We sell linear drives through dealers to builders of presses, lifts and motion platforms. The dealers want one set of four rod-type servo electric cylinders that covers their usual jobs and shares service parts.

1. Volume is 300 sets a year. Works cost is at most €7,500 a set with motors, and one-off tooling at most €15,000.
2. Long cylinder: 750 mm stroke, 500 mm/s, 5.1 kN rated, 15.3 kN peak, lifting 340 kg. At most 1,250 mm overall with the rod in; there is room beside the barrel. Rod end M20 x 1.5 male.
3. Press cylinder: 150 mm stroke, 100 mm/s, 16.5 kN rated, 30 kN peak, carrying 1,000 kg. It only pushes, on a flat face. At most 950 mm overall, and nothing but cables further than 90 mm sideways from the rod's line. 500,000 full strokes at rated thrust.
4. Small cylinder: 150 mm stroke, 10 kN peak both ways, body within a 100 mm square. It bolts to a plate at its front with M10 screws. No motor: the buyer's has an 80 mm pilot, four M6 on a 100 mm circle and a keyed shaft 19 x 40 mm. Rod end M24 x 2 male.
5. Bare cylinder: 150 mm stroke, 30 kN peak both ways, no motor. Keyed 20 mm shaft, 60 mm rear pilot, four M8 on 76 x 34 mm. Rod end M48 x 2 female.
6. The long, press and bare cylinders bolt to existing frames at the front: four M12 on 128 x 71 mm, around an 82 mm bore.
7. Our dealers stock 380 V, 3,000 rpm servos of 110 frame: 95 mm pilot, four M8 on a 130 mm circle, shaft 19 x 55 mm.
8. Rods must not turn. Payloads must stay put when power fails. 24 V end signals must be adjustable from outside.
9. Indoors to 40 °C, with dust and oil mist. Outside guides take side loads.
10. A set weighs at most 90 kg.
11. We are a small machine shop without a foundry. Our lathe takes work up to 600 mm long.

---

**Four jobs, two frame sizes**

I call the cylinders A (long), B (press), C (small) and D (bare). B and D must bear 30 kN and A 15.3 kN, so these three share one large frame: 94 mm square, 82 mm bore, 55 mm rod. Most of its pieces are then made 900 times a year. The large front flange is 156 x 95 mm and cannot enter C's 100 mm square, and C bears only 10 kN, so C gets an 80 mm frame with a 63 mm bore and a 30 mm rod.

A at 500 mm/s and 3,000 rpm needs a 10 mm lead: 3,000 x 10 / 60 = 500. I keep that lead throughout.

**Where the motors go**

| Choice | Option | Result |
|---|---|---|
| A's motor | in line | 1,015 mm ahead of the barrel's rear face + 40 block + 74 coupling housing + 209 motor = 1,338 mm; too long |
| | **folded back by a belt** | 1,015 + 40 + 80 = 1,135 mm |
| B's motor | folded back | 120 mm centres + 55 = 175 mm sideways; too wide |
| | **in line** | 841 mm long, 78 mm sideways at the flange |
| Screw | trapezoidal, about 30 % efficient | B's screw needs 88 N m |
| | **ball screw, 85 %** | 31 N m |
| Barrel | steel tube, 6 mm wall | 13 kg/m, without key grooves or switch slots |
| | **aluminium extrusion** | about 2,800 mm² x 0.0027 = 7.6 kg/m, with both |

**Torque from motor to rod**

- A: 5,100 N x 10 mm / (2π x 0.85) = 9.55 N m, which a 3 kW servo gives directly, before the belt's loss. At three times that torque the belt pulls 28.65 / 0.0331 = 866 N. An HTD 8M belt 30 mm wide bears 1,200 N.
- B: 16,500 N needs 30.9 N m at the screw. A 5:1 planetary gearbox, 97 % efficient, brings this to 6.37 N m, a 2 kW servo. Its 600 rpm output gives 100 mm/s. The drive limits thrust to 30 kN, or 56 N m; the coupling is rated 75 and the gearbox 100.
- Ball screws run back under load, so both motors have 15 N m brakes. Without friction, 340 kg puts 5.3 N m on A's brake, and 1,000 kg puts 3.1 N m on B's.

**A long screw that must not whip**

With the rod in, A's screw stands 795 mm ahead of its nut. With a free tip it would whip at about 3.52 x 0.008 x 5,170 / 0.795² = 230 rad/s, or 2,200 rpm, and it must turn at 3,000. A small bearing in an acetal ring therefore carries the tip inside the rod's honed bore. The short screws need none.

**Thrust path, at 30 kN**

An angular-contact pair sits back to back in the bearing block. A push passes through the block's floor into four M10 screws, 7.5 kN each. A pull passes through the locknut, spacer and gland into ten M5 screws, 3 kN each.

The rod is hollow so that the screw can enter it. Pulled, it has π/4 x (55² - 48.5²) = 528 mm² at its thread relief, so 57 MPa. Pushed, the short rods' chamfered end face has 243 mm², so 124 MPa.

At the rear end of travel, rubber squeezes by 1.5 mm before the nut lands on the gland's stop ring: 30,000 / 373 mm² = 80 MPa. The front bumper gives 2 mm before metal meets. Each rod has 5 mm of spare travel before either bumper.

**Keeping the rod from turning**

Two acetal keys on the piston run in grooves of the extrusion. At B's rated torque each carries 30.9 / (2 x 0.0428) = 361 N on about 60 x 3.3 mm, or 1.8 MPa. A screwed-in rail would add pieces and outside screws.

**Materials and processes**

With €15,000 for tooling and no foundry, two extrusion dies are affordable and casting dies are not.

| Pieces | Material | Process and what it asks |
|---|---|---|
| Barrels | 6063-T6 | extruded, sawn, honed; constant section |
| Blocks, flange, front cap, housings, motor plate, belt case, cover | 6061-T6 | milled; seats and pockets open to the cutter |
| Rod guide, glands, pistons | 6061-T6 | turned; pistons also milled for the keys |
| Rods | hardened shaft steel, chromed | bought hollow bar, threaded |
| Studs, pad | stainless steel; C45 | turned |
| Spacers, pulley washers | C45 | turned |
| Eccentric | C45 | milled |
| Nut strips | S235 | laser-cut, tapped in a jig |
| Guide keys; tip ring | acetal | milled; turned |
| Bumpers | NBR | die-cut from sheet |

A's rod is 846 mm long and does not fit the lathe. Its 46 mm bore serves as the core of an M48 x 2 thread, so the tube is sawn, ground square and tapped in a jig.

Ball screws with machined ends, bearings, seals, bushes, couplings, gearbox, motors, pulleys, belt and switches are bought.

**Dust, air and cables**

The large guides have a wiper and a U-cup ahead of the bush; C has a wiper. Sintered breathers pass the air that each rod displaces, and grooves in the bore lead it past the piston.

Magnetic switches drop into outside slots, which also hold their leads. Motor leads end in keyed plugs. No cable moves with a rod.

**Assembly and service**

1. Fit bearings, shim, gland and bumper to the block.
2. Bolt the piston to the nut, add rings and keys, on A also the tip bearing in its ring, and screw on the rod.
3. Push the screw through the bearings; fit spacer and locknut.
4. Slide on the barrel, then the guide with its seals.
5. Add rod end, drive and switches.

B's pad is screwed in dry with one set screw, so it comes off for mounting through the frame's 82 mm bore and for a seal change. A's belt is tensioned by an eccentric under the motor's lower nut strip, with the cover off.

**Check against the brief**

| Need | Verdict |
|---|---|
| 300 sets a year | suits bar, plate and extrusion; capacity to be tested |
| Cost and tooling | not costed; both must be priced before release; served by the shared frame, two extrusion dies, ready-chromed bar and die-cut rubber |
| A: stroke, length | stroke met: 750 mm; length 1,135 mm without the second brake, which must fit in the remaining 1,250 - 1,135 = 115 mm |
| A: 500 mm/s | met between the switches; they stand 15 mm inside each end of the stroke, and the rod creeps beyond them |
| A and B: thrust, payload | payloads met: 3.3 and 9.8 kN; thrust not shown: an assumed 85 % just reaches it, without belt and seal losses, so the whole drive's efficiency must be worked out; 3 kW and 2 kW are high for a 110 frame, so the motors' continuous torque is to be tested |
| B: stroke, speed, room | met: 150 mm, 100 mm/s, 841 mm long, 78 mm sideways, 89 mm at the flange's corners |
| B: 500,000 strokes | not shown: the ball screw lasts (37 / 16.5)³ = 11.3 million turns; strokes out at 16.5 kN and back under 1,000 kg use 9.1 million, but a load factor of 1.08 takes the rest. The press's load factor must be worked out, or the screw enlarged; gearbox, keys and seals to be tested |
| C: stroke, body, motor, rod end | met: 150 mm, 88 mm square at the motor plate, 80 mm pilot, M6 on 100 mm, 19 mm hub, M24 x 2 |
| C: M10 front mounting | met, on a 58 mm square; no catalogue flange has this pattern, so the buyer drills a plate |
| C and D: peak loads | to be tested |
| D: stroke and interfaces | met: 150 mm, keyed 20 mm shaft, 60 mm pilot, M8 on 76 x 34 mm, M48 x 2 |
| Front frames, stocked motors | met: 13.5 mm holes on 128 x 71 mm, 82 mm spigot; 95 mm seats, M8 on 130 mm, 19 mm bores |
| Rod rotation, end signals | met: the keys bear 3.3 MPa at 30 kN and have 0.35 mm of play across; the 24 V switches slide in outside slots |
| Holding without power | met for B; missed for A, because the motor's brake cannot hold it if its belt breaks; C and D need a brake in the buyer's motor. Before release A must get a second spring-applied brake, on the screw itself, that also closes when the belt breaks. Still to be worked out are its torque, how the screw's shaft reaches it past the pulley and the case cover, and what reports a broken belt, since the encoder sits on the motor and does not see the screw run away. The model does not have this brake yet, and it must catch the full payload in a test |
| 40 °C, dust, oil mist | to be tested |
| 90 kg | estimated 72 kg; to be weighed |

Three more points stay open. A has no stop tube, so its rod end has an estimated 0.6 mm of play each way when fully out; the outside guides must take this. The large piston's threaded nose is estimated at 200 MPa locally at 30 kN and needs a pull test. As 6061-T6 has a fatigue strength of only about 97 MPa, buyers must also say how often D pulls that hard; for frequent pulls the piston must be of steel. C's screw is rated 12 kN, so at a constant 10 kN it lasts only (12 / 10)³ = 1.7 million turns; 10 kN is a peak, not a duty, and the buyer's load cycle is still to be asked for.

design.py (build123d, millimetres) builds the pieces and their assembly, and ends with product, the parts list, where each made piece names the folder of its shop programs. Its other words: bodies: what moves as one, the first standing still; joins: how the copies of a body hold; joints: a tree, each at 0 in the pose drawn; stops: copies that meet at the end of a range; couples: gears, screws, belts and cables; cables: drawn only; order: each copy with the way it comes from, and how far; show: about six seconds of the product at work; yearly: how many are made in a year; spec: the ratings, loads, sizes and flows of such a product; drives: what moves each axis; tools: tool points with their payload; unit: two parts of one bought reducer or screw. Part 1 of 3:

FILE: design.py
"""Four rod-type servo electric cylinders: A folded back by a belt, B inline with a gearbox, C small, D bare.

In each cylinder z runs along the rod from the barrel's rear face, y is up and x is the near side.
"""
import math
from types import SimpleNamespace as Sizes

from build123d import *


# ISO 4762 cap screws: pitch, head, key, clearance hole, counterbore
METRIC = {d: Sizes(pitch=p, head=h, key=k, clear=c, sink=s) for d, p, h, k, c, s in [
    (3, 0.5, 5.5, 2.5, 3.4, 6.5), (4, 0.7, 7, 3, 4.5, 8), (5, 0.8, 8.5, 4, 5.5, 10),
    (6, 1, 10, 5, 6.6, 11), (8, 1.25, 13, 6, 9, 14), (10, 1.5, 16, 8, 11, 17)]}
EDGE, LEAD_IN = 0.5, 1  # chamfers on edges, and on seats and spigots
GLAND_THREAD, MOUNT_THREAD, NUT_THREAD, COVER_THREAD, EARTH_THREAD, GEARBOX_THREAD, END_THREAD = 15, 18, 15, 12, 10, 17, 16  # tapped depths
PILOT_PLAY, SPIGOT_PLAY, BORE_PLAY = 0.05, 0.1, 0.06  # off a pilot, a loose spigot, and the rings that run in the honed bore
FINE, RELIEF, RELIEF_DEPTH = 1.5, 3, 1.2  # pitch of the fine threads, and their relief grooves

# The two frame sizes
LARGE = Sizes(
    side=94, corner=8, bore=82, ties=72, rod=55,  # corner screws as ISO 15552 size 80
    block=40, block_corner=5, pilot=60, mounts=(76, 34), mount_screw=8,  # rear face of the bearing block
    screw=32, journal=25, journal_pitch=1.5, shaft=20, shaft_key=6,  # ball screw
    nut=50, nut_length=62, nut_flange=80, nut_flats=62, nut_flange_t=12, nut_circle=65, nut_screw=8,  # DIN 69051 ball nut
    bearing=62, bearing_w=17, bearing_z=3, shoulder=54, shim=50, spacer=(32, 5), locknut=38, locknut_t=15,  # 7305 B, which outlasts the ball screw
    gland=11, gland_bore=35, gland_circle=70, gland_screws=10, stop=50,
    rear_bumper=43, front_bumper=(65, 75), spigot=14, bush=(60, 25), wiper=(72, 8),
    piston=75, front_ring=49, rod_bore=46, rod_thread=48, end_thread=48, end_length=40, pitch=2, relief=1.5, thread=24)
SMALL = Sizes(
    side=80, corner=7, bore=63, ties=58, rod=30,
    block=42, block_corner=7, pilot=50, mounts=(60, 28), mount_screw=6,
    screw=20, journal=15, journal_pitch=1, shaft=12, shaft_key=4,
    nut=36, nut_length=50, nut_flange=58, nut_flats=44, nut_flange_t=10, nut_circle=47, nut_screw=6,  # DIN 69051 ball nut
    bearing=35, bearing_w=11, bearing_z=-3, shoulder=29, shim=25, spacer=(21, 21), locknut=30, locknut_t=14,  # 7202 B
    gland=9, gland_bore=23, gland_circle=48, gland_screws=4, stop=36,
    rear_bumper=30, front_bumper=(42, 54), spigot=4, bush=(34, 30), wiper=(38, 5),
    piston=76, front_ring=62, rod_bore=22, rod_thread=28, end_thread=24, end_length=30, pitch=FINE, relief=RELIEF_DEPTH, thread=20)
LEAD, SPARE = 10, 5  # right-hand lead, and spare travel at each end of the stroke
STROKE_LONG, STROKE_SHORT = 750, 150

# Barrels; the bore is honed to H7, and centres gland, piston and rod guide
TIE, TIE_DEPTH = 10, 25  # corner screws and their tapped depth
SLOT_AT, SLOT_AT_C = 25, 12  # switch slots, from the middle of a face
SLOT_MOUTH, SLOT_LIP, SLOT_W, SLOT_DEPTH = 5.2, 1.2, 6.5, 5.5  # T-slot for cylinder sensors
FLUTE_AT, SIDE_FLUTE, TOP_FLUTE = 26, (6, 2.5), (4, 1)  # C's flutes: width, depth
KEYWAY_W, KEYWAY_DEPTH = 12.3, 4  # anti-rotation grooves
AIR_GROOVE, AIR_GROOVE_AT = 8, 14  # four grooves lead the air past the piston
PORT, PORT_Z = 16, 77  # breather port, M16 x 1.5; 48 mm from home the nut's grease nipple stands under it
BREATHER_AF, BREATHER_HEAD, BREATHER_STEM = 22, 7, 5
FLUSH_PORT, FLUSH_PITCH, FLUSH_D, FLUSH_HEAD, FLUSH_SEAT, FLUSH_STEM, FLUSH_THREAD = 10, 1, 15.5, 2, 16, 5, 9  # C's breathers, M10 x 1

# Front ends
FLANGE_L, FLANGE_W, FLANGE_T, FLANGE_R = 156, 95, 25, 6
FLANGE_HOLES, FLANGE_HOLE, FLANGE_SINK = (128, 71), 13.5, 16.5
GUIDE_D, GUIDE_PROUD = 82, 2
GUIDE_COLLAR, GUIDE_COLLAR_T, COLLAR_GAP = 86, 4, 0.2  # the collar stays clear of the barrel, so that the flange seats
SEAL_D, SEAL_T, LAND = 63, 5, 3  # U-cup and the lands beside it
SQUEEZE, WIPER_SQUEEZE, WIPER_PRESS = 0.6, 0.9, 0.25  # oversize of the lips, and of a wiper's case
CAP_L, NOSE_D, NOSE_L, CAP_PORT_Z, BLOCK_PORT_Z = 45, 53, 31, 12, -12
SLEEVE_L, SLEEVE_KEY, SLEEVE_SOCKET, SLEEVE_THREAD, CAP_SCREW_L = 30, 10, 4, 17, 35  # C is mounted by the M10 threads in its cap screws' heads
AIRWAY, AIRWAY_R = 4, 26  # from C's rear breather into the barrel
BUMPER_T, FRONT_SEAT = 6, 4  # a third into the rubber, which has room to bulge in the bore, the piston lands on the bumper's seat
REAR_SEAT, STOP_Z, BULGE = 12, 16.5, 1  # a quarter into the rubber the nut's flange lands on the gland's stop ring, before its screws touch

# Bearing blocks and pistons
GLAND_SCREW, PILOT_L, JOURNAL_PRESS, KEY_PRESS = 5, 3, 0.011, 0.02  # k6 journals, P9 keyseats
SHIM_T = 0.5  # picked in steps of 0.1 until the seated gland nips the outer rings
NUT_ANGLES, NIPPLE = (45, 90, 135, 225, 270, 315), 6  # the flange's flats face along x
PISTON_PLAY, RING_T, RING_GROOVE, RING_EDGE = 1.5, 1.5, 10, 3
MAGNET_Z, MAGNET_GROOVE, MAGNET_T = 15, 5, 3.5
KEY_L, KEY_W, KEY_H, KEY_SUNK, KEY_Z, KEY_SCREW = 26, 12, 9.2, 5.5, 34.5, 4
SHOE_L, SHOE_T, SHOE_R, SHOE_EDGE = 66, 3.6, 3, 0.3  # a key's sliding shoe bears 2 MPa at B's rated thrust, and shuts the split rings in
VENT, VENT_GAP, SEAT_R = 4, 2.5, 1.5  # the hollow rod breathes through the gap ahead of the nut into the air grooves
TIP_JOURNAL, TIP_BEARING, TIP_BEARING_W, TIP_ABUTMENT, TIP_SHOULDER = 15, 28, 7, 18.5, 25  # a 6902 carries the tip of A's screw
TIP_AHEAD, TIP_GAP, TIP_WALL, TIP_RING_L, TIP_VENT, TIP_VENT_CIRCLE = 7, 1, 2.5, 13.5, 4, 37.5
TIP_PLAY, TIP_PRESS = 0.4, 0.08  # the acetal ring slides freely in a hot rod, and is pressed over its bearing
SHAFT_GROOVE, BORE_GROOVE = (14.3, 1.1), (29.4, 1.3)  # DIN 471 and DIN 472: diameter, width
SHAFT_END_A, SHAFT_END_B, SHAFT_END_C = -95, -76, -98

# Rods and rod ends
# The rods are cut from honed hollow bar, which is sold ground to f7 and hard chromed
BUSH_PLAY = 0.05  # of a fitted bush on its rod
SOCKET_DEPTH, THREAD_SPARE = 21, 2  # the small piston's socket; an inside thread is this much longer than its plug
ROD_HOME, ROD_HOME_C = 46, 10  # how far a rod stands out at home
ROD_MOUTH = 4  # plain recess ahead of the thread in a short rod's free end
LOCK, LOCK_L, LOCK_Z, LOCK_POCKET, LOCK_FLOOR = 5, 6, 5.5, 5.2, 21  # two set screws lock a large rod in pockets of its piston
PAD_LOCK_Z, PAD_LOCK_ANGLE, PAD_WAIST_L = 8, 150, 12  # a third one, on the far side, bears on the pad's waist
COLLAR_L, STUD_A, STUD_A_L, JAM_NUT_AF, JAM_NUT_H = 14, 20, 45, 30, 18
PAD_D, PAD_T, PAD_NECK, PAD_NECK_L = 92, 25, 56, 39
STUD_C, STUD_C_PITCH, STUD_C_L, STUD_C_NECK, STUD_C_RELIEF, FLATS_L, FLATS_AF = 24, 2, 50, 21, 4, 16, 27

# Servo motors, 110 frame
MOTOR, MOTOR_R, MOTOR_FLANGE_T, MOTOR_RELIEF = 110, 8, 12, 38
MOTOR_PILOT, MOTOR_PILOT_L, MOTOR_CIRCLE, MOTOR_SCREW = 95, 5, 130, 8  # standard flange of the 110 frame
MOTOR_SHAFT, MOTOR_SHAFT_L, MOTOR_SHOULDER = 19, 55, 12  # its shaft, with a DIN 6885 key
FRAME_A, BELL_L, ENCODER_D, ENCODER_L, EAR_T = 152, 8, 104, 49, 4
FRAME_B, COVER_B_L, SIDE_BOX, OUTLET = 146, 22, (40, 8), (36, 28, 14)
RIBS_AT, RIB_GROOVE, RIB_END = (17, 25, 33), (3, 2), 12
LEAD_BOX_W, LEAD_BOX_H, LEAD_BOX_L, LEAD_BOX_CORNER = 52, 80, 58, 9
ENCODER_CIRCLE, ENCODER_TURN, LID_SCREW_ZS, OUTLET_Z = 116, 33, (16, 30), -90
STATOR_D, STATOR_BORE, STACK_A, STACK_B, STACK_Z, END_TURNS = 96, 56, 96, 64, -30, 12  # both stacks work at 21 kPa in the air gap
POWER_LEAD, ENCODER_LEAD, PHASE_CORES, CORES, BRAKE_CORES, SWITCH_LEAD, LEAD_PLAY = 8, 5, 4.3, 3, 2, 2.8, 0.2
LEAD_X, LEAD_Y, CORES_AT, BRAKE_CORES_AT, CORES_Z, CORES_HOLE, BRAKE_D = 6, 69, (6, 43), (0, 41), -100, 8, 80  # ways of the leads in the motors
FRONT_BEARING, REAR_BEARING, FRONT_BEARING_Z, SHIELD_T, BRAKE_L = (25, 52, 15), (15, 35, 11), -16, 14, 24  # 6205 and 6202
GROMMET_WALL, GROMMET_LIP = 2, 1.5
MOTOR_A_NM, MOTOR_B_NM, MOTOR_PEAK, MOTOR_RPM, SCREW_EFFICIENCY = 9.55, 6.37, 3, 3000, 0.85  # 3 and 2 kW

# A's belt drive
CASE_W, CASE_TOP, CASE_T, COVER_T, CASE_R = 130, 193, 70, 10, 2
CASE_WALL, CASE_SIDE, CASE_RIM, POCKET_R, COVER_SPIGOT = 14, 10, 7, 12, 2
BELT_PITCH, BELT_TEETH, BELT_W, PULLEY_TEETH = 8, 56, 30, 26  # HTD 8M: it bears 1200 N, and the motor pulls 870 N at its peak
CENTRES = (BELT_TEETH - PULLEY_TEETH) * BELT_PITCH / 2
PULLEY_HUB, PULLEY_HUB_L, PULLEY_FLANGE, PULLEY_FLANGE_T, PULLEY_FACE = 40, 9, 71, 1.5, 33.5
TENSION = 3  # an eccentric under the lower nut strip slides the motor this far each way
ECCENTRIC_D, ECCENTRIC_AF, ECCENTRIC_R, ECCENTRIC_HEAD, ECCENTRIC_SCREW = 24, 17, 3, 5, 6
STRIP_W, STRIP_T, STRIP_R, STRIP_PLAY, WASHER_T, END_SCREW = 15, 8, 3, 0.6, 4.5, 6
COVER_SCREW, COVER_EDGE, COVER_SCREW_YS = 4, 5, (-30, 73)
TOP_SCREW, TOP_SCREW_EDGE, TOP_SCREW_SINK = 5, 9, 8  # two screws from the front hold the top of the cover
EARTH_SCREW, EARTH_AT = 6, (157, -10)  # for the bonding lead of the machine that it is built into

# B's and C's inline drives
HOUSING_B_L, HOUSING_C_L, PLATE_SIDE, PLATE_T = 74, 84, 88, 23
PLATE_PILOT, PLATE_PILOT_L, PLATE_CIRCLE, PLATE_BORE = 80, 4, 100, 45  # for a 90-frame motor
ACCESS_D, HOUSING_HOLE, PLUG_HOLE = 8, 9, 12  # for a key, for the long screws, and under the plug of the adapter
GEARBOX_D, GEARBOX_L, GEARBOX_FLANGE_T, GEARBOX_CIRCLE, GEARBOX_SCREW = 96, 82, 10, 108, 6
ADAPTER, ADAPTER_L, ADAPTER_CORNER, GEAR_RATIO, GEAR_EFFICIENCY = 112, 57, 10, 5, 0.97
COUPLING_B = Sizes(d=55, hub=20, gap=16, hole=27, screw=6, offset=20, z=-53)  # jaw coupling size 24
COUPLING_C = Sizes(d=40, hub=22, gap=16, hole=20, screw=5, offset=14.5, z=-75)  # size 19

# Limit switches, which drop into their slots and are clamped by a quarter-turn nut
SWITCH_L, SWITCH_H, SWITCH_TAIL, SWITCH_TAIL_T, SWITCH_PLAY, SWITCH_NUT_T = 30, 4.6, 9, 1.2, 0.3, 2
BRAKING_WAY = 2 * LEAD  # from A's switches to its bumpers: the drive brakes there from full speed, and creeps to the end of the stroke
CLIP_L, CLIP_Z, CLIP_PITCH, LEAVE_Z = 12, 28, 150, 20  # clips keep a lead in its slot until it leaves
SOCKET_Y, SOCKET_Z = 20, 16.6  # the socket on an encoder board

LOW, HIGH = (Align.CENTER, Align.CENTER, Align.MIN), (Align.CENTER, Align.CENTER, Align.MAX)
CUT = Mode.SUBTRACT


# Sizes that follow from these

def rear_stop(s):
    """The piston's rear face when the nut meets the rear bumper."""
    return REAR_SEAT + BUMPER_T + s.nut_flange_t


def barrel_length(s, stroke):
    return rear_stop(s) + s.piston + stroke + 2 * SPARE + BUMPER_T + s.spigot


def rod_length(s, stroke):
    """From the piston's front face to the rod's end."""
    front = FLANGE_T + ROD_HOME if s is LARGE else CAP_L + NOSE_L + ROD_HOME_C
    return barrel_length(s, stroke) + front - (rear_stop(s) + SPARE + s.piston)


def bearings_end(s):
    return s.bearing_z - 2 * s.bearing_w


def block_end(s):
    return -s.block - PILOT_L


def locknut_z(s):
    return bearings_end(s) - s.spacer[1]


def grid(w, h):
    return [(i * w / 2, j * h / 2) for i, j in ((1, 1), (-1, 1), (-1, -1), (1, -1))]


def circle_of(d, count, start=0):
    return [(d / 2 * math.cos(a), d / 2 * math.sin(a)) for k in range(count) for a in [math.radians(start + 360 * k / count)]]


def tie_spots(s):
    return grid(s.ties, s.ties)


def gland_spots(s):
    return circle_of(s.gland_circle, s.gland_screws, 180 / s.gland_screws)


def nut_spots(s):
    return [spot for angle in NUT_ANGLES for spot in circle_of(s.nut_circle, 1, angle)]


def vent_faces(s):
    """On the piston, under the four air grooves."""
    angle = math.degrees(math.acos(2 * AIR_GROOVE_AT / s.bore))
    return [side(a, (s.bore - PISTON_PLAY) / 2, s.nut_length) for a in (angle, 180 - angle, 180 + angle, -angle)]


def vent_depth(s):
    return (s.bore - PISTON_PLAY - s.nut) / 2 + SEAT_R


def lock_faces(z, angles=(90, 270)):
    """On a large rod."""
    return [side(angle, LARGE.rod / 2, z) for angle in angles]


def ring_floor(s):
    return s.bore - BORE_PLAY - 2 * RING_T


def key_floor(s):
    return s.bore / 2 - KEY_SUNK


def ring_zs(s):
    return RING_EDGE, s.front_ring


def sunk(d):
    """Depth of a counterbore."""
    return d + (1 if d > 8 else 0.5)


MOTOR_SPOTS = circle_of(MOTOR_CIRCLE, 4, 45)
GEARBOX_SPOTS = circle_of(GEARBOX_CIRCLE, 4, 45)
COVER_SPOTS = [(i * (CASE_W / 2 - COVER_EDGE), y) for i in (1, -1) for y in COVER_SCREW_YS]
TOP_SPOTS = [(i * (CASE_W / 2 - TOP_SCREW_EDGE), CASE_TOP - TOP_SCREW_EDGE) for i in (1, -1)]
ENCODER_SPOTS = circle_of(ENCODER_CIRCLE, 4, -ENCODER_TURN)  # seen from behind
LID_SEATS = [Plane((i * (LEAD_BOX_W - LEAD_BOX_CORNER) / 2, LEAD_BOX_H - LEAD_BOX_CORNER / 2, -FRAME_A - z), x_dir=(0, 0, 1), z_dir=(i, 1, 0))
             for i in (1, -1) for z in LID_SCREW_ZS]
BELL_Z = -FRAME_A - BELL_L
LEAD_Z, COVER_B_Z = BELL_Z + LEAD_BOX_L - ENCODER_L, -FRAME_B - COVER_B_L / 2
LEADS_A = (LEAD_X, POWER_LEAD), (-LEAD_X, ENCODER_LEAD)
POWER_Y, ENCODER_Y = MOTOR / 2 + 6, MOTOR / 2 + 3.5  # heights of B's leads
STRIP_HOLES, STRIP_L = 2 * MOTOR_SPOTS[0][1], CASE_W - 2 * CASE_SIDE - STRIP_PLAY  # a strip slides between the case's walls
ECCENTRIC_AT = TENSION, CENTRES - (STRIP_HOLES + STRIP_W + ECCENTRIC_D) / 2  # its pivot
BOARD_A_Z, BRAKE_B_Z = BELL_Z - BRAKE_L, SHIELD_T - FRAME_B  # A's encoder stands on its brake, behind the end bell; B's brake lies in the frame
CASE_BOTTOM = -FLANGE_W / 2
PULLEY_L = PULLEY_HUB_L + PULLEY_FLANGE_T + PULLEY_FACE
TIP_VENTS = circle_of(TIP_VENT_CIRCLE, 4, 45)
TIP_END = barrel_length(LARGE, STROKE_LONG) + TIP_AHEAD + TIP_GAP + TIP_RING_L  # of A's screw, and of the tip ring, whose wall lies ahead of the bearing
TIP_CLIP_Z = TIP_WALL + TIP_BEARING_W
SWITCH_SCREW_X = (SWITCH_L - SWITCH_TAIL) / 2
GUIDE_FRONT = FLANGE_T + GUIDE_PROUD
SEAL_Z = GUIDE_FRONT - LARGE.wiper[1] - LAND - SEAL_T - EDGE
BUSH_Z = SEAL_Z - LAND - LARGE.bush[1]
BUSH_C_Z = CAP_L + NOSE_L - SMALL.wiper[1] - LAND - SMALL.bush[1]


# Sketches and features that many pieces share

def front(z):
    return Plane.XY.offset(z)


def back(z):
    return Plane((0, 0, z), x_dir=(-1, 0, 0), z_dir=(0, 0, -1))


def side(angle, r, z, across=0):
    """A face r from the axis that looks outward at this angle; its x runs along the cylinder."""
    c, s = math.cos(math.radians(angle)), math.sin(math.radians(angle))
    return Plane((r * c - across * s, r * s + across * c, z), x_dir=(0, 0, 1), z_dir=(c, s, 0))


def half_section(*corners):
    """Half section of a round piece through corners (diameter, z); a third number chamfers that corner, and a fourth rounds it instead."""
    with BuildSketch(Plane.XZ) as sketch:
        Polygon(*[(c[0] / 2, c[1]) for c in corners], align=None)
        for d, z, size in (c for c in corners if len(c) == 3):
            chamfer(sketch.vertices().sort_by_distance((d / 2, z, 0))[0], size)
        for d, z, _, radius in (c for c in corners if len(c) == 4):
            fillet(sketch.vertices().sort_by_distance((d / 2, z, 0))[0], radius)
    return sketch.sketch


def ring_section(inner, outer, z0, z1):
    return half_section((inner, z0), (outer, z0), (outer, z1), (inner, z1))


def round_relief(d, z):
    """Section of a full-radius thread relief that begins at z."""
    with BuildSketch(Plane.XZ) as sketch:
        with Locations((d / 2, z + RELIEF / 2)):
            Circle(RELIEF / 2)
    return sketch.sketch


def square(width, radius, height=None, y=0):
    with BuildSketch() as sketch:
        with Locations((0, y)):
            RectangleRounded(width, height or width, radius)
    return sketch.sketch


def sink(d, depth):
    """A round hole down from each active place."""
    Cylinder(d / 2, depth, align=HIGH, mode=CUT)


def tapped(d, depth, pitch=None):
    """A tapped hole, drilled three pitches deeper than its thread."""
    pitch = pitch or METRIC[d].pitch
    sink(d, depth)
    sink(round(d - pitch + 0.01, 1), depth + 3 * pitch)


def counterbored(d, through):
    sink(METRIC[d].clear, through)
    sink(METRIC[d].sink, sunk(d))


def keyseat(d, width, length, z):
    """DIN 6885 keyseat in a shaft, toward +y."""
    with BuildSketch(side(90, d / 2, z)) as seat:
        SlotOverall(length, width - KEY_PRESS)
    extrude(seat.sketch, -(width / 2 + 0.5), mode=CUT)


def keyway(d, width, z0, z1):
    """A hub's bore with its DIN 6885 keyway, toward +y."""
    with Locations((0, 0, z0)):
        Cylinder(d / 2, z1 - z0, align=LOW, mode=CUT)
        Box(width, d / 2 + width / 2 - 0.2, z1 - z0, align=(Align.CENTER, Align.MIN, Align.MIN), mode=CUT)


def ring(inner, outer, length, split=0):
    with BuildPart() as part:
        revolve(ring_section(inner, outer, 0, length), Axis.Z)
        if split:
            Box(outer, split, length, align=(Align.MIN, Align.CENTER, Align.MIN), rotation=(0, 0, 45), mode=CUT)
    return part.part


# Barrels

def barrel_profile(s, stock=0):
    """stock: left a side in the bore, for honing."""
    half = s.side / 2
    with BuildSketch() as profile:
        RectangleRounded(s.side, s.side, s.corner)
        Circle(s.bore / 2 - stock, mode=CUT)
        RectangleRounded(KEYWAY_W, s.bore + 2 * KEYWAY_DEPTH, EDGE, mode=CUT)
        with GridLocations(2 * AIR_GROOVE_AT, math.sqrt(s.bore**2 - 4 * AIR_GROOVE_AT**2), 2, 2):
            Circle(AIR_GROOVE / 2, mode=CUT)
        with Locations(*tie_spots(s)):
            Circle((TIE - METRIC[TIE].pitch) / 2, mode=CUT)
        slot_at, faces = (SLOT_AT, 4) if s is LARGE else (SLOT_AT_C, 2)
        with PolarLocations(half, faces), Locations((0, slot_at), (0, -slot_at)):
            Rectangle(2 * SLOT_LIP + 1, SLOT_MOUTH, mode=CUT)
            with Locations((-(SLOT_DEPTH + SLOT_LIP) / 2, 0)):
                RectangleRounded(SLOT_DEPTH - SLOT_LIP, SLOT_W, EDGE, mode=CUT)
        if s is SMALL:
            for start, (width, depth) in ((0, SIDE_FLUTE), (90, TOP_FLUTE)):
                with PolarLocations(half, 2, start), Locations((0, FLUTE_AT), (0, -FLUTE_AT)):
                    RectangleRounded(2 * depth, width, EDGE, mode=CUT)
    return profile.sketch


def barrel(s, stroke):
    length = barrel_length(s, stroke)
    with BuildPart() as part:
        extrude(barrel_profile(s), length)
        with Locations(back(0), front(length)):
            Cone(s.bore / 2 - EDGE, s.bore / 2 + EDGE, 2 * EDGE, align=HIGH, mode=CUT)
            with Locations(*tie_spots(s)):
                sink(TIE, TIE_DEPTH)
        if s is LARGE:
            with Locations(side(0, s.side / 2, PORT_Z)):
                sink(PORT, s.side / 2)
    return part.part


def make_long_barrel():
    return barrel(LARGE, STROKE_LONG)


def make_short_barrel():
    return barrel(LARGE, STROKE_SHORT)


def make_small_barrel():
    return barrel(SMALL, STROKE_SHORT)


# Front ends; z = 0 lies on the barrel's front face

def make_front_flange():
    with BuildPart() as part:
        extrude(square(FLANGE_L, FLANGE_R, FLANGE_W), FLANGE_T)
        chamfer(part.edges().filter_by(Axis.Z, reverse=True), EDGE)
        revolve(half_section((0, 0), (GUIDE_COLLAR + EDGE, 0), (GUIDE_COLLAR + EDGE, GUIDE_COLLAR_T), (GUIDE_D + 2 * EDGE, GUIDE_COLLAR_T),
                             (GUIDE_D, GUIDE_COLLAR_T + EDGE), (GUIDE_D, FLANGE_T), (0, FLANGE_T)), Axis.Z, mode=CUT)
        with Locations(front(FLANGE_T)):
            with Locations(*tie_spots(LARGE)):
                counterbored(TIE, FLANGE_T)
            with Locations(*grid(*FLANGE_HOLES)):  # ISO 273 holes for M12
                CounterSinkHole(FLANGE_HOLE / 2, FLANGE_SINK / 2, counter_sink_angle=90)
    return part.part


def make_rod_guide():
    s, spigot, nose, land = LARGE, LARGE.bore - PILOT_PLAY, GUIDE_D - PILOT_PLAY, LARGE.rod + 1
    rear, wiper_z = -s.spigot - FRONT_SEAT, GUIDE_FRONT - s.wiper[1]
    with BuildPart() as part:
        revolve(half_section(
            (s.bush[0], rear, LEAD_IN), (s.front_bumper[0], rear), (s.front_bumper[0], -s.spigot), (spigot, -s.spigot, LEAD_IN), (spigot, COLLAR_GAP),
            (GUIDE_COLLAR, COLLAR_GAP), (GUIDE_COLLAR, GUIDE_COLLAR_T), (nose, GUIDE_COLLAR_T), (nose, GUIDE_FRONT, EDGE),
            (s.wiper[0], GUIDE_FRONT, EDGE), (s.wiper[0], wiper_z), (land, wiper_z), (land, SEAL_Z - LAND), (s.bush[0], SEAL_Z - LAND)), Axis.Z)
        revolve(ring_section(s.rod, SEAL_D, SEAL_Z, wiper_z - LAND), Axis.Z, mode=CUT)
    return part.part


def port():
    """Seat and thread of a flush breather."""
    sink(FLUSH_SEAT, FLUSH_HEAD)
    tapped(FLUSH_PORT, FLUSH_THREAD, FLUSH_PITCH)


def make_front_cap():
    s, top = SMALL, CAP_L + NOSE_L
    rear, wiper_z = -s.spigot - FRONT_SEAT, top - s.wiper[1]
    with BuildPart() as part:
        extrude(square(s.side, s.corner), CAP_L)
        chamfer(part.edges().group_by(Axis.Z)[-1], EDGE)
        revolve(half_section((0, CAP_L), (NOSE_D, CAP_L), (NOSE_D, top, EDGE), (0, top)), Axis.Z)
        revolve(half_section((0, rear), (s.front_bumper[0], rear), (s.front_bumper[0], -s.spigot), (s.bore - PILOT_PLAY, -s.spigot, EDGE),
                             (s.bore - PILOT_PLAY, 0), (0, 0)), Axis.Z)
        with Locations(back(rear)):
            sink(s.bush[0] + 2 * LEAD_IN, BUSH_C_Z - rear - LAND)  # air chamber
            sink(s.bush[0], wiper_z - LAND - rear)
        with Locations(front(top)):
            sink(s.rod + 1, top)
            CounterSinkHole(s.wiper[0] / 2, s.wiper[0] / 2 + EDGE, s.wiper[1], 90)
        with Locations(front(CAP_L)), Locations(*tie_spots(s)):
            sink(METRIC[TIE].clear, CAP_L + s.spigot)
            sink(METRIC[TIE].sink, SLEEVE_L + EDGE)
        with Locations(side(90, s.side / 2, CAP_PORT_Z)):
            port()
            sink(AIRWAY, s.side / 2)
    return part.part


def front_bumper(s):
    return ring(*s.front_bumper, BUMPER_T)


def make_front_bumper():
    return front_bumper(LARGE)


def make_small_front_bumper():
    return front_bumper(SMALL)


# Bearing blocks; z = 0 lies on the barrel's rear face

def bearing_block(s):
    with BuildPart() as part:
        extrude(square(s.side, s.block_corner), -s.block)
        revolve(half_section((0, -s.block), (s.pilot - PILOT_PLAY, -s.block), (s.pilot - PILOT_PLAY, block_end(s), EDGE), (0, block_end(s))), Axis.Z)
        CounterSinkHole(s.bearing / 2, s.bearing / 2 + EDGE, -bearings_end(s), 90)
        Hole(s.shoulder / 2)
        with Locations(*gland_spots(s)):
            tapped(GLAND_SCREW, GLAND_THREAD)
        with Locations(back(-s.block)):
            with Locations(*tie_spots(s)):
                counterbored(TIE, s.block)
            with Locations(*grid(*s.mounts)):
                tapped(s.mount_screw, MOUNT_THREAD)
        if s is SMALL:
            with Locations(side(90, s.side / 2, BLOCK_PORT_Z)):
                port()
                sink(AIRWAY, s.side / 2 - AIRWAY_R + AIRWAY / 2)
            with Locations((0, AIRWAY_R)):
                sink(AIRWAY, AIRWAY / 2 - BLOCK_PORT_Z)
    return part.part


def make_bearing_block():
    return bearing_block(LARGE)


def make_small_bearing_block():
    return bearing_block(SMALL)


def gland(s):
    rim, shim_z, room = s.bore - PILOT_PLAY, s.bearing_z + SHIM_T, s.rear_bumper + 2 * BULGE
    if s is LARGE:  # a recess centres it on the front bearing
        pilot = [(s.bearing, shim_z), (s.bearing, 0, EDGE)]
    else:  # a nose centres it in the bearings' seat
        pilot = [(s.bearing - PILOT_PLAY, shim_z, EDGE), (s.bearing - PILOT_PLAY, 0)]
    with BuildPart() as part:
        revolve(half_section(
            (s.shoulder, shim_z), *pilot, (rim, 0), (rim, s.gland, EDGE), (s.stop, s.gland), (s.stop, STOP_Z), (room, STOP_Z), (room, REAR_SEAT + BULGE),
            (s.rear_bumper, REAR_SEAT + BULGE), (s.rear_bumper, REAR_SEAT), (s.gland_bore, REAR_SEAT), (s.gland_bore, shim_z + 1.5), (s.shoulder, shim_z + 1.5)), Axis.Z)
        with Locations(front(s.gland)):
            with Locations(*gland_spots(s)):
                counterbored(GLAND_SCREW, s.gland)
            if s is SMALL:
                with Locations((0, AIRWAY_R)):
                    sink(AIRWAY, s.gland)
    return part.part


def make_gland():
    return gland(LARGE)


def make_small_gland():
    return gland(SMALL)


def make_rear_bumper():
    return ring(LARGE.gland_bore, LARGE.rear_bumper, BUMPER_T)


def make_small_rear_bumper():
    return ring(SMALL.gland_bore, SMALL.rear_bumper, BUMPER_T)


def spacer(s):
    (d, length), bore = s.spacer, s.journal + SPIGOT_PLAY
    with BuildPart() as part:
        revolve(half_section((bore, 0), (d, 0), (d, length), (bore, length, EDGE)), Axis.Z)
    return part.part


def make_spacer():
    return spacer(LARGE)


def make_small_spacer():
    return spacer(SMALL)


# Pistons; z = 0 lies on the nut's flange

def piston(s):
    d, way, seat = s.bore - PISTON_PLAY, s.screw + 2, s.nut_length + VENT_GAP
    if s is LARGE:  # a nose for the rod's inside thread
        end = s.piston + s.thread
        joint = [(s.rod_thread, s.piston), (s.rod_thread, end, s.relief), (way, end, EDGE)]
    else:  # a socket for the rod's outside thread
        floor, relief = s.piston - SOCKET_DEPTH, s.rod_thread + EDGE
        joint = [(s.rod_thread, s.piston), (s.rod_thread, floor + RELIEF), (relief, floor + RELIEF), (relief, floor), (way, floor)]
    with BuildPart() as part:
        revolve(half_section((s.nut, 0, LEAD_IN), (d, 0, EDGE), (d, s.piston, LEAD_IN), *joint, (way, seat), (s.nut, seat, 0, SEAT_R)), Axis.Z)
        if s is LARGE:
            revolve(round_relief(s.rod_thread, s.piston), Axis.Z, mode=CUT)
            with Locations(*lock_faces(s.piston + LOCK_Z)):  # spotted through the tightened rod's holes at the maker's
                sink(LOCK_POCKET, s.rod / 2 - LOCK_FLOOR)
        for z in ring_zs(s):
            revolve(ring_section(ring_floor(s), s.bore, z, z + RING_GROOVE), Axis.Z, mode=CUT)
        revolve(ring_section(s.bore - 2 * MAGNET_T, s.bore, MAGNET_Z, MAGNET_Z + MAGNET_GROOVE), Axis.Z, mode=CUT)
        with Locations(back(0)), Locations(*nut_spots(s)):
            tapped(s.nut_screw, NUT_THREAD)
        for angle in (90, 270):
            with BuildSketch(side(angle, key_floor(s), KEY_Z)):
                SlotOverall(KEY_L, KEY_W)
            extrude(amount=KEY_SUNK, mode=CUT)
            with Locations(side(angle, key_floor(s), KEY_Z)):
                sink(KEY_SCREW, key_floor(s))
        with Locations(*vent_faces(s)):
            sink(VENT, vent_depth(s))
    return part.part


def make_piston():
    return piston(LARGE)


def make_small_piston():
    return piston(SMALL)


def make_guide_key():
    """Of a self-lubricating acetal with PTFE, greased for life."""
    with BuildPart() as part:
        with BuildSketch():
            SlotOverall(KEY_L - PILOT_PLAY, KEY_W - PILOT_PLAY)
        extrude(amount=KEY_H - SHOE_T)
        with BuildSketch(front(KEY_H)):
            RectangleRounded(SHOE_L, KEY_W - PILOT_PLAY, SHOE_R)
        extrude(amount=-SHOE_T)
        chamfer(part.edges().group_by(Axis.Z)[-1], SHOE_EDGE)
        with Locations(front(KEY_H)):
            counterbored(KEY_SCREW, KEY_H)
    return part.part


def make_tip_ring():
    """Holds the tip bearing, and only slides in the rod's honed bore."""
    d, seat = LARGE.rod_bore - TIP_PLAY, TIP_BEARING - TIP_PRESS
    with BuildPart() as part:
        revolve(half_section((TIP_SHOULDER, 0), (d, 0, LEAD_IN), (d, TIP_RING_L, LEAD_IN), (seat, TIP_RING_L, EDGE), (seat, TIP_WALL), (TIP_SHOULDER, TIP_WALL)), Axis.Z)
        revolve(ring_section(TIP_SHOULDER, BORE_GROOVE[0], TIP_CLIP_Z, TIP_CLIP_Z + BORE_GROOVE[1]), Axis.Z, mode=CUT)
        with Locations(*TIP_VENTS):
            Hole(TIP_VENT / 2)
    return part.part


# Rods; z = 0 lies on the piston's front face

def inside_thread(d, length, z, way, recess=0):
    """The room of a fine inside thread and its relief for a plug of this length, from the end at z inward."""
    inner, mouth = z + way * (length + THREAD_SPARE), d + 2 * EDGE
    plain = [(mouth + 2 * EDGE, z), (mouth, z + way * EDGE)] if recess else []
    return half_section((0, z), *plain, (mouth, z + way * recess), (d, z + way * (recess + EDGE)), (d, inner),
                        (d + EDGE, inner), (d + EDGE, inner + way * RELIEF), (0, inner + way * RELIEF))


def plug_end(s, d, length):
    """Corners of a fine thread that stands behind z = 0, from its relief to its end."""
    neck = d - 2 * s.relief
    return [(neck, 0), (neck, -RELIEF), (d, -RELIEF), (d, -length, s.relief)]


def make_short_rod():
    s, length = LARGE, rod_length(LARGE, STROKE_SHORT)
    with BuildPart() as part:
        revolve(half_section((s.rod_bore, 0), (s.rod, 0, EDGE), (s.rod, length, LEAD_IN), (s.rod_bore, length)), Axis.Z)
        revolve(inside_thread(s.rod_thread, s.thread, 0, 1), Axis.Z, mode=CUT)
        revolve(inside_thread(s.end_thread, s.end_length, length, -1, ROD_MOUTH), Axis.Z, mode=CUT)
        with Locations(*lock_faces(LOCK_Z), *lock_faces(length - PAD_LOCK_Z, [PAD_LOCK_ANGLE])):
            sink(LOCK, s.rod / 2)
    return part.part


def make_long_rod():
    """One tube, whose bore is the core of the threads that are tapped in its ends."""
    s, length = LARGE, rod_length(LARGE, STROKE_LONG)
    with BuildPart() as part:
        revolve(half_section((s.rod_bore, 0), (s.rod, 0, EDGE), (s.rod, length, EDGE), (s.rod_bore, length)), Axis.Z)
        with Locations(back(0)):
            sink(s.rod_thread, s.thread + THREAD_SPARE)
        with Locations(front(length)):
            sink(s.end_thread, s.end_length + THREAD_SPARE)
        with Locations(*lock_faces(LOCK_Z)):
            sink(LOCK, s.rod / 2)
    return part.part


def make_small_rod():
    s, length = SMALL, rod_length(SMALL, STROKE_SHORT)
    with BuildPart() as part:
        revolve(half_section((s.rod_bore, length), (s.rod, length, EDGE), (s.rod, 0), *plug_end(s, s.rod_thread, s.thread), (s.rod_bore, -s.thread)), Axis.Z)
        revolve(inside_thread(s.end_thread, s.end_length, length, -1), Axis.Z, mode=CUT)
    return part.part


# Rod ends; z = 0 lies on the rod's end

def make_collar_stud():
    s, d, neck, tip = LARGE, LARGE.rod - SPIGOT_PLAY, STUD_A - 2 * RELIEF_DEPTH, COLLAR_L + STUD_A_L
    with BuildPart() as part:
        revolve(half_section(
            (0, tip), (STUD_A, tip, RELIEF_DEPTH), (STUD_A, COLLAR_L + RELIEF), (neck, COLLAR_L + RELIEF), (neck, COLLAR_L), (d, COLLAR_L, LEAD_IN), (d, 0, EDGE),
            *plug_end(s, s.end_thread, s.end_length), (0, -s.end_length)), Axis.Z)
    return part.part


def make_pad():
    """Screwed in dry, so that it comes off for mounting and for a change of seals."""
    s, face, waist = LARGE, PAD_NECK_L + PAD_T, 2 * LOCK_FLOOR
    with BuildPart() as part:
        revolve(half_section((0, face), (PAD_D, face, LEAD_IN), (PAD_D, PAD_NECK_L, LEAD_IN), (PAD_NECK, PAD_NECK_L), (PAD_NECK, 0, EDGE),
                             (waist, 0), (waist, -PAD_WAIST_L), (s.end_thread, -PAD_WAIST_L), (s.end_thread, -s.end_length, s.relief), (0, -s.end_length)), Axis.Z)
    return part.part


def make_flatted_stud():
    d, tip = SMALL.rod - SPIGOT_PLAY, FLATS_L + STUD_C_L
    with BuildPart() as part:
        revolve(half_section(
            (0, tip), (STUD_C, tip, 1.5), (STUD_C, FLATS_L + STUD_C_RELIEF), (STUD_C_NECK, FLATS_L + STUD_C_RELIEF), (STUD_C_NECK, FLATS_L),
            (d, FLATS_L, LEAD_IN), (d, 0), *plug_end(SMALL, SMALL.end_thread, SMALL.end_length), (0, -SMALL.end_length)), Axis.Z)
        with Locations(side(0, FLATS_AF / 2, FLATS_L / 2), side(180, FLATS_AF / 2, FLATS_L / 2)):
            Box(FLATS_L, d, d, align=LOW, mode=CUT)
    return part.part


# A's belt case; z = 0 lies on the bearing block

def case_outline(inset=(0, 0), radius=CASE_R):
    return square(CASE_W - 2 * inset[0], radius, CASE_TOP - CASE_BOTTOM - 2 * inset[1], (CASE_TOP + CASE_BOTTOM) / 2)


def make_belt_case():
    with BuildPart() as part:
        extrude(case_outline(), -CASE_T)
        chamfer(part.edges().group_by(Axis.Z)[-1], EDGE)
        extrude(Pos(0, 0, -CASE_WALL) * case_outline((CASE_SIDE, CASE_RIM), POCKET_R), CASE_WALL - CASE_T, mode=CUT)
        chamfer(part.faces().sort_by(Axis.Z)[0].inner_wires()[0].edges(), EDGE)
        CounterSinkHole(LARGE.pilot / 2, LARGE.pilot / 2 + EDGE, counter_sink_angle=90)
        with Locations(back(-CASE_WALL)), Locations(*grid(*LARGE.mounts)):
            counterbored(LARGE.mount_screw, CASE_WALL)
        with BuildSketch():
            with Locations((0, CENTRES)):  # the motor slides to tension the belt
                SlotCenterToCenter(2 * TENSION, MOTOR_PILOT + SPIGOT_PLAY, rotation=90)
                with Locations(*MOTOR_SPOTS):
                    SlotCenterToCenter(2 * TENSION, METRIC[MOTOR_SCREW].clear, rotation=90)
        extrude(amount=-CASE_WALL, mode=CUT)
        with Locations(back(-CASE_T)), Locations(*COVER_SPOTS):
            tapped(COVER_SCREW, COVER_THREAD)
        with Locations(*TOP_SPOTS):
            sink(METRIC[TOP_SCREW].clear, CASE_T)
            sink(METRIC[TOP_SCREW].sink, TOP_SCREW_SINK)
        with Locations(ECCENTRIC_AT):
            sink(ECCENTRIC_SCREW, CASE_WALL)
        with Locations(side(0, CASE_W / 2, EARTH_AT[1], EARTH_AT[0])):
            tapped(EARTH_SCREW, EARTH_THREAD)
    return part.part


def make_case_cover():
    with BuildPart() as part:
        extrude(case_outline(), -COVER_T)
        chamfer(part.edges().group_by(Axis.Z)[0], EDGE)
        extrude(case_outline((CASE_SIDE + SPIGOT_PLAY, CASE_RIM + SPIGOT_PLAY), POCKET_R - SPIGOT_PLAY), COVER_SPIGOT)
        chamfer(part.edges().group_by(Axis.Z)[-1], EDGE)
        with Locations(back(-COVER_T)), Locations(*COVER_SPOTS):
            counterbored(COVER_SCREW, COVER_T)
        with Locations(*TOP_SPOTS):
            sink(TOP_SCREW, COVER_T)
    return part.part


def make_nut_strip():
    with BuildPart() as part:
        with BuildSketch():
            RectangleRounded(STRIP_L, STRIP_W, STRIP_R)
            with GridLocations(STRIP_HOLES, 0, 2, 1):
                Circle(MOTOR_SCREW / 2, mode=CUT)
        extrude(amount=STRIP_T)
    return part.part


def make_eccentric():
    """Turned by its square head about its screw, which then clamps it."""
    with BuildPart() as part:
        Cylinder(ECCENTRIC_D / 2, STRIP_T, align=LOW)
        extrude(square(ECCENTRIC_AF, ECCENTRIC_R), STRIP_T + ECCENTRIC_HEAD)
        chamfer(part.edges().group_by(Axis.Z)[-1], EDGE)
        with Locations((TENSION, 0)):
            Hole(METRIC[ECCENTRIC_SCREW].clear / 2)
    return part.part


def make_pulley_washer():
    """Also the pulley's outer flange: without it the belt slides straight on and off."""
    hole = METRIC[END_SCREW].clear
    with BuildPart() as part:
        revolve(half_section((hole, 0), (PULLEY_FLANGE, 0, LEAD_IN), (PULLEY_FLANGE, WASHER_T), (hole, WASHER_T)), Axis.Z)
    return part.part


# Inline housings; z = 0 lies on the face that they are screwed to

def housing(s, length):
    with BuildPart() as part:
        extrude(square(s.side, s.block_corner), -length)
        with Locations(front(0), back(-length)):
            CounterSinkHole(s.pilot / 2, s.pilot / 2 + EDGE, length, 90)
        with Locations(*grid(*s.mounts)):
            Hole(HOUSING_HOLE / 2)
    return part.part


ACCESS_B_Z = LARGE.block + COUPLING_B.z - 1.5 * COUPLING_B.hub - COUPLING_B.gap
ACCESS_C_Z = SMALL.block + COUPLING_C.z - COUPLING_C.hub / 2


def make_coupling_housing():
    s = LARGE
    with BuildPart() as part:
        add(housing(s, HOUSING_B_L))
        with Locations(back(-HOUSING_B_L)):
            with Locations(*grid(*s.mounts)):
                counterbored(s.mount_screw, HOUSING_B_L)
            with Locations(*GEARBOX_SPOTS):
                tapped(GEARBOX_SCREW, GEARBOX_THREAD)
        with Locations(side(270, s.side / 2, ACCESS_B_Z, -COUPLING_B.offset)):  # way to the coupling's clamp screw
            sink(ACCESS_D, s.side / 2)
    return part.part


def make_small_coupling_housing():
    s = SMALL
    with BuildPart() as part:
        add(housing(s, HOUSING_C_L))
        with Locations(*[side(90, s.side / 2, ACCESS_C_Z, i * COUPLING_C.offset) for i in (1, -1)]):  # ways to the clamp screw
            sink(ACCESS_D, s.side / 2)
    return part.part


def make_motor_plate():
    s = SMALL
    with BuildPart() as part:
        extrude(square(PLATE_SIDE, s.block_corner), -PLATE_T)
        chamfer(part.edges().filter_by(Axis.Z, reverse=True), EDGE)
        revolve(half_section((0, 0), (s.pilot - PILOT_PLAY, 0), (s.pilot - PILOT_PLAY, PILOT_L, EDGE), (0, PILOT_L)), Axis.Z)
        Hole(PLATE_BORE / 2)
        with Locations(*circle_of(PLATE_CIRCLE, 4, 45)):
            Hole(s.mount_screw / 2)
        revolve(half_section((0, -PLATE_T), (PLATE_PILOT + 2 * EDGE, -PLATE_T), (PLATE_PILOT, EDGE - PLATE_T), (PLATE_PILOT, PLATE_PILOT_L - PLATE_T),
                             (0, PLATE_PILOT_L - PLATE_T)), Axis.Z, mode=CUT)
        with Locations(back(PLATE_PILOT_L - PLATE_T)), Locations(*grid(*s.mounts)):
            counterbored(s.mount_screw, PLATE_T)
    return part.part


# Bought: screws, keys and rings

def cap_screw(d, length):
    m = METRIC[d]
    with BuildPart() as part:
        revolve(half_section((0, -length), (d, -length, d / 10), (d, 0), (m.head, 0), (m.head, d, d / 10), (0, d)), Axis.Z)
        with BuildSketch(front(d)):
            RegularPolygon(m.key / 2, 6, major_radius=False)
        extrude(amount=-0.55 * d, mode=CUT)
    return part.part


def make_sleeve_bolt():
    """Cover bolt of an ISO 15552 cylinder, whose head is tapped for the mounting screws."""
    head = METRIC[TIE].head
    with BuildPart() as part:
        revolve(half_section((0, -CAP_SCREW_L), (TIE, -CAP_SCREW_L, LEAD_IN), (TIE, 0), (head, 0), (head, SLEEVE_L, EDGE), (0, SLEEVE_L)), Axis.Z)
        with BuildSketch(front(SLEEVE_L)):
            RegularPolygon((SLEEVE_KEY + SPIGOT_PLAY) / 2, 6, major_radius=False)
        extrude(amount=-SLEEVE_SOCKET, mode=CUT)
        with Locations(front(SLEEVE_L - SLEEVE_SOCKET)):
            tapped(TIE, SLEEVE_THREAD)
    return part.part


def make_nut_screw():
    """ISO 7380 M8 x 25."""
    with BuildPart() as part:
        revolve(half_section((0, -25), (8, -25, 0.6), (8, 0), (14, 0), (14, 0.7), (12.7, 1.8), (6.4, 4.4), (0, 4.4)), Axis.Z)
        with BuildSketch(front(4.4)):
            RegularPolygon(2.5, 6, major_radius=False)
        extrude(amount=-2.6, mode=CUT)
    return part.part


def make_grease_nipple():
    """DIN 3405, funnel type."""
    with BuildPart() as part:
        with BuildSketch():
            RegularPolygon(3.5, 6, major_radius=False)
        extrude(amount=3)
        revolve(half_section((0, -6), (NIPPLE, -6, 0.5), (NIPPLE, 0), (0, 0)), Axis.Z)
        with Locations(front(3)):
            CounterSinkHole(1, 2.8, counter_sink_angle=120)
    return part.part


def shim(s):
    return ring(s.shim, s.bearing - 0.2, SHIM_T)


def bush(s):
    """As fitted: it is sold oversize, and takes its size from the seat."""
    (d, length), bore = s.bush, s.rod + BUSH_PLAY
    with BuildPart() as part:
        revolve(half_section((bore, 0, 0.3), (d, 0, 0.8), (d, length, 0.8), (bore, length, 0.3)), Axis.Z)
    return part.part


def set_screw(d, length):
    """ISO 4026."""
    with BuildPart() as part:
        revolve(half_section((0, -length), (d, -length, 0.12 * d), (d, 0), (0, 0)), Axis.Z)
        with BuildSketch():
            RegularPolygon(d / 4, 6, major_radius=False)
        extrude(amount=-d / 2, mode=CUT)
    return part.part


def make_jam_nut():
    corners = JAM_NUT_AF / math.cos(math.radians(30))
    with BuildPart() as part:
        with BuildSketch():
            RegularPolygon(corners / 2, 6)
        extrude(amount=JAM_NUT_H)
        revolve(half_section((STUD_A, 0), (corners + 0.2, 0, 2), (corners + 0.2, JAM_NUT_H, 2), (STUD_A, JAM_NUT_H)), Axis.Z, mode=Mode.INTERSECT)
    return part.part


def parallel_key(width, length):
    with BuildPart() as part:
        with BuildSketch():
            SlotOverall(length, width)
        extrude(amount=width)
        chamfer(part.edges().filter_by(Axis.Z, reverse=True), 0.3)
    return part.part


def make_circlip():
    """DIN 471, 15 x 1."""
    r = SHAFT_GROOVE[0] / 2
    with BuildPart() as part:
        with BuildSketch():
            with Locations((0, 0.4)):
                Circle(r + 1.8)
            with Locations((0, -r - 0.6)):
                RectangleRounded(10, 4.4, 1.5)
            Circle(r, mode=CUT)
            Rectangle(3.3, 2 * r, align=(Align.CENTER, Align.MAX), mode=CUT)
            with Locations((3.3, -r - 1.2), (-3.3, -r - 1.2)):
                Circle(0.85, mode=CUT)
        extrude(amount=1)
    return part.part


def make_bore_circlip():
    """DIN 472, 28 x 1.2."""
    r = BORE_GROOVE[0] / 2
    with BuildPart() as part:
        with BuildSketch():
            Circle(r)
            with Locations((0, -0.6)):
                Circle(r - 2.3, mode=CUT)
            with Locations((0, 2.8 - r)):
                RectangleRounded(13.4, 4, 1.5)
            Circle(r, mode=Mode.INTERSECT)
            Rectangle(5.4, 2 * r, align=(Align.CENTER, Align.MAX), mode=CUT)
            with Locations((4.7, 3.2 - r), (-4.7, 3.2 - r)):
                Circle(1, mode=CUT)
        extrude(amount=1.2)
    return part.part


def locknut(s):
    """Slotted for a hook spanner; its locking insert is left out"""
    with BuildPart() as part:
        revolve(half_section((s.journal, 0), (s.locknut, 0, 0.5), (s.locknut, s.locknut_t, 2), (s.journal, s.locknut_t)), Axis.Z)
        with PolarLocations(s.locknut / 2, 4):
            Box(4, 5, s.locknut_t, align=LOW, mode=CUT)
    return part.part


def wiper(s):
    (d, t), rod = s.wiper, s.rod
    with BuildPart() as part:
        revolve(half_section((rod + 3, 0), (d + WIPER_PRESS, 0, 0.4), (d + WIPER_PRESS, t), (rod + 4, t), (rod + 3, t - 1), (rod + 1, t), (rod - WIPER_SQUEEZE, t), (rod - WIPER_SQUEEZE, t - 1)), Axis.Z)
    return part.part


def make_rod_seal():
    rod, mid = LARGE.rod, (LARGE.rod + SEAL_D) / 2
    with BuildPart() as part:
        revolve(half_section((rod + 0.5, SEAL_T), (SEAL_D - 0.5, SEAL_T), (SEAL_D + SQUEEZE, 1), (SEAL_D - 1, 0), (mid + 1.5, 0), (mid, 2.2),
                             (mid - 1.5, 0), (rod + 1, 0), (rod - SQUEEZE, 1)), Axis.Z)
    return part.part


def make_breather():
    with BuildPart() as part:
        with BuildSketch():
            RegularPolygon(BREATHER_AF / 2, 6, major_radius=False)
        extrude(amount=BREATHER_HEAD - 2)
        revolve(half_section((0, -BREATHER_STEM), (PORT, -BREATHER_STEM, 0.8), (PORT, 0), (PORT + 2, 0), (PORT + 2, BREATHER_HEAD, 1.5), (0, BREATHER_HEAD)), Axis.Z)
        with Locations(back(-BREATHER_STEM)):
            sink(10, BREATHER_STEM + 3)
    return part.part


def make_flush_breather():
    """Porous throughout."""
    tip = -FLUSH_HEAD - FLUSH_STEM
    with BuildPart() as part:
        revolve(half_section((0, tip), (FLUSH_PORT, tip, 0.6), (FLUSH_PORT, -FLUSH_HEAD), (FLUSH_D, -FLUSH_HEAD), (FLUSH_D, 0), (0, 0)), Axis.Z)
        Box(10, 1.2, 1.2, align=HIGH, mode=CUT)
    return part.part


# Bought: ball screws and their bearings

OIL_HOLE, OIL_THREAD = side(0, LARGE.nut_flats / 2, -LARGE.nut_flange_t / 2), 8


def thread_end(s, stroke):
    return barrel_length(s, stroke) + (TIP_AHEAD if stroke == STROKE_LONG else -20)


def locknut_thread(s):
    return locknut_z(s) + 2, locknut_z(s) - s.locknut_t - 1


def key_z(end, length):
    return end + 2 + length / 2

def ball_screw(s, stroke, end, key):
    top, shaft, seat = thread_end(s, stroke), locknut_thread(s)[1], s.journal + JOURNAL_PRESS
    tip, tip_seat = [(0, top)], TIP_JOURNAL + JOURNAL_PRESS
    if stroke == STROKE_LONG:  # the short screws are stiff enough without a tip bearing
        tip = [(TIP_ABUTMENT, top), (TIP_ABUTMENT, TIP_END - TIP_CLIP_Z), (tip_seat, TIP_END - TIP_CLIP_Z), (tip_seat, TIP_END, EDGE), (0, TIP_END)]
    with BuildPart() as part:
        revolve(half_section((0, end), (s.shaft, end, EDGE), (s.shaft, shaft), (s.journal, shaft, EDGE), (s.journal, bearings_end(s)),
                             (seat, bearings_end(s)), (seat, s.bearing_z), (s.screw, s.bearing_z), (s.screw, top, LEAD_IN), *tip), Axis.Z)
        keyseat(s.shaft, s.shaft_key, key, key_z(end, key))
        if stroke == STROKE_LONG:
            revolve(ring_section(SHAFT_GROOVE[0], TIP_ABUTMENT, TIP_END - TIP_WALL, TIP_END - TIP_WALL + SHAFT_GROOVE[1]), Axis.Z, mode=CUT)
            with Locations(back(end)):
                tapped(END_SCREW, END_THREAD)
    return part.part


def ball_nut(s):
    t = s.nut_flange_t
    with BuildPart() as part:
        revolve(half_section((s.screw, -t), (s.nut_flange, -t, EDGE), (s.nut_flange, 0), (s.nut - 0.02, 0), (s.nut - 0.02, s.nut_length, 0.8),
                             (s.screw, s.nut_length)), Axis.Z)
        Box(s.nut_flats, s.nut_flange + 1, 3 * s.nut_length, mode=Mode.INTERSECT)
        with Locations(*nut_spots(s)):
            sink(METRIC[s.nut_screw].clear, t)
        if s is LARGE:  # the small nut is greased for life
            with Locations(OIL_HOLE):
                sink(NIPPLE, OIL_THREAD)
                sink(3, s.nut_flats / 2)
    return part.part


def outer_ring(s):
    """The thick end, which takes the thrust, lies on z = 0."""
    w, pitch, ball = s.bearing_w, (s.bearing + s.journal) / 2, 0.28 * (s.bearing - s.journal)
    with BuildPart() as part:
        revolve(half_section((pitch + 0.6 * ball, 0), (s.bearing, 0, 0.6), (s.bearing, w, 0.3), (pitch + 0.9 * ball, w), (pitch + 0.9 * ball, w / 2), (pitch + 0.6 * ball, w / 2)), Axis.Z)
        with Locations((0, 0, w / 2)):
            Torus(pitch / 2, ball / 2 + 0.02, mode=CUT)
    return part.part


def inner_ring(s):
    """With its balls."""
    w, pitch, ball = s.bearing_w, (s.bearing + s.journal) / 2, 0.28 * (s.bearing - s.journal)
    with BuildPart() as part:
        revolve(half_section((s.journal, 0, 0.3), (pitch - 0.7 * ball, 0), (pitch - 0.7 * ball, w), (s.journal, w, 0.6)), Axis.Z)
        with Locations((0, 0, w / 2)), PolarLocations(pitch / 2, 12, 15):
            Sphere(ball / 2)
    return part.part


TIP_PITCH, TIP_BALL = (TIP_JOURNAL + TIP_BEARING) / 2, 3.5


def make_tip_outer_ring():
    """Of a sealed 6902; the seals are left out"""
    with BuildPart() as part:
        add(ring(TIP_PITCH + 0.65 * TIP_BALL, TIP_BEARING, TIP_BEARING_W))
        with Locations((0, 0, TIP_BEARING_W / 2)):
            Torus(TIP_PITCH / 2, TIP_BALL / 2 + 0.02, mode=CUT)
    return part.part


def make_tip_inner_ring():
    """With its balls."""
    with BuildPart() as part:
        add(ring(TIP_JOURNAL, TIP_PITCH - 0.65 * TIP_BALL, TIP_BEARING_W))
        with Locations((0, 0, TIP_BEARING_W / 2)), PolarLocations(TIP_PITCH / 2, 12, 15):
            Sphere(TIP_BALL / 2)
    return part.part


# Bought: belt, pulleys and couplings

PITCH_R = PULLEY_TEETH * BELT_PITCH / (2 * math.pi)
BELT_LAND, BELT_BACK, GROOVE_W, GROOVE_DEPTH = 0.69, 1.55, 5.4, 3.4


def pulley(bore):
    """Flanged on the hub's side only; the hub's end lies on z = 0."""
    rim = PITCH_R - BELT_LAND
    with BuildPart() as part:
        with BuildSketch(front(PULLEY_HUB_L + PULLEY_FLANGE_T)):
            Circle(rim)
            with PolarLocations(rim, PULLEY_TEETH, 180 / PULLEY_TEETH):
                SlotOverall(2 * GROOVE_DEPTH, GROOVE_W, mode=CUT)
        extrude(amount=PULLEY_FACE)
        Cylinder(PULLEY_HUB / 2, PULLEY_L, align=LOW)
        with Locations((0, 0, PULLEY_HUB_L)):
            Cylinder(PULLEY_FLANGE / 2, PULLEY_FLANGE_T, align=LOW)
        keyway(bore, LARGE.shaft_key, 0, PULLEY_L)
        with Locations(back(0)):
            CounterSinkHole(bore / 2, bore / 2 + EDGE, PULLEY_L, 90)
    return part.part


def make_belt():
    land, half = PITCH_R - BELT_LAND, PULLEY_TEETH // 2
    runs = [(i * land, (k + 0.5) * BELT_PITCH) for i in (1, -1) for k in range(round(CENTRES / BELT_PITCH))]
    turns = [(x, y + CENTRES * (k < half)) for k, (x, y) in enumerate(circle_of(2 * land, PULLEY_TEETH, 180 / PULLEY_TEETH))]
    with BuildPart() as part:
        with BuildSketch():
            with Locations((0, CENTRES / 2)):
                SlotCenterToCenter(CENTRES, 2 * (PITCH_R + BELT_BACK), rotation=90)
                SlotCenterToCenter(CENTRES, 2 * land, rotation=90, mode=CUT)
            with Locations(*runs, *turns):
                Circle(GROOVE_W / 2 - 0.15)
        extrude(amount=BELT_W / 2, both=True)
    return part.part


def jaws(c, start, width, count):
    with BuildSketch() as sketch:
        with PolarLocations(0, count, start):
            Polygon((0, 0), *[(c.d * math.cos(a), c.d * math.sin(a)) for a in (math.radians(-width / 2), math.radians(width / 2))], align=None)
        Circle(c.d / 2, mode=Mode.INTERSECT)
        Circle(c.hole / 2 + 3, mode=CUT)
    return sketch.sketch


def clamp_seat(c, z=0):
    """Under the head of a hub's clamp screw, which crosses the slit at x = offset."""
    return side(90, c.screw, z + c.hub / 2, -c.offset)


def clamp_slit(c, z):
    with Locations((math.copysign(c.d / 2, c.offset), 0, z)):
        Box(c.d, 1.5, c.hub, align=LOW, mode=CUT)
    with Locations(clamp_seat(c, z)):
        Cylinder(METRIC[c.screw].head / 2 + 0.3, c.d, align=LOW, mode=CUT)
        sink(METRIC[c.screw].clear, c.screw)
        sink(c.screw, c.d)


def coupling_hub(c, bore, key):
    """The back lies on z = 0, the jaws point to +z."""
    with BuildPart() as part:
        revolve(half_section((0, 0), (c.d, 0, EDGE), (c.d, c.hub), (0, c.hub)), Axis.Z)
        keyway(bore, key, 0, c.hub)
        clamp_slit(c, 0)
        extrude(Pos(0, 0, c.hub) * jaws(c, 90, 36, 3), c.gap - 2)
    return part.part


def spider(c):
    with BuildPart() as part:
        extrude(jaws(c, 0, 24, 6), c.gap - 4)
        revolve(ring_section(c.hole, c.hole + 6, 0, c.gap - 4), Axis.Z)
    return part.part


# Bought: planetary gearbox; z = 0 lies on its output flange

GEARBOX_END = -GEARBOX_L - ADAPTER_L
GEAR_Z, GEAR_FACE, RING_D = -44, 20, 72
SUN_D = RING_D / (GEAR_RATIO - 1)
INPUT = Sizes(d=60, hub=20, screw=6, offset=-22, z=GEARBOX_END + 20)
GEARBOX_SHAFT_END, ADAPTER_THREAD = 29, 26
ADAPTER_PILOT, ADAPTER_BORE, ADAPTER_CIRCLE, ADAPTER_SCREW, ADAPTER_GRIP, ADAPTER_SCREW_THREAD = 72, 66, 83, 5, 41, 12
ADAPTER_SPOTS = circle_of(ADAPTER_CIRCLE, 4)
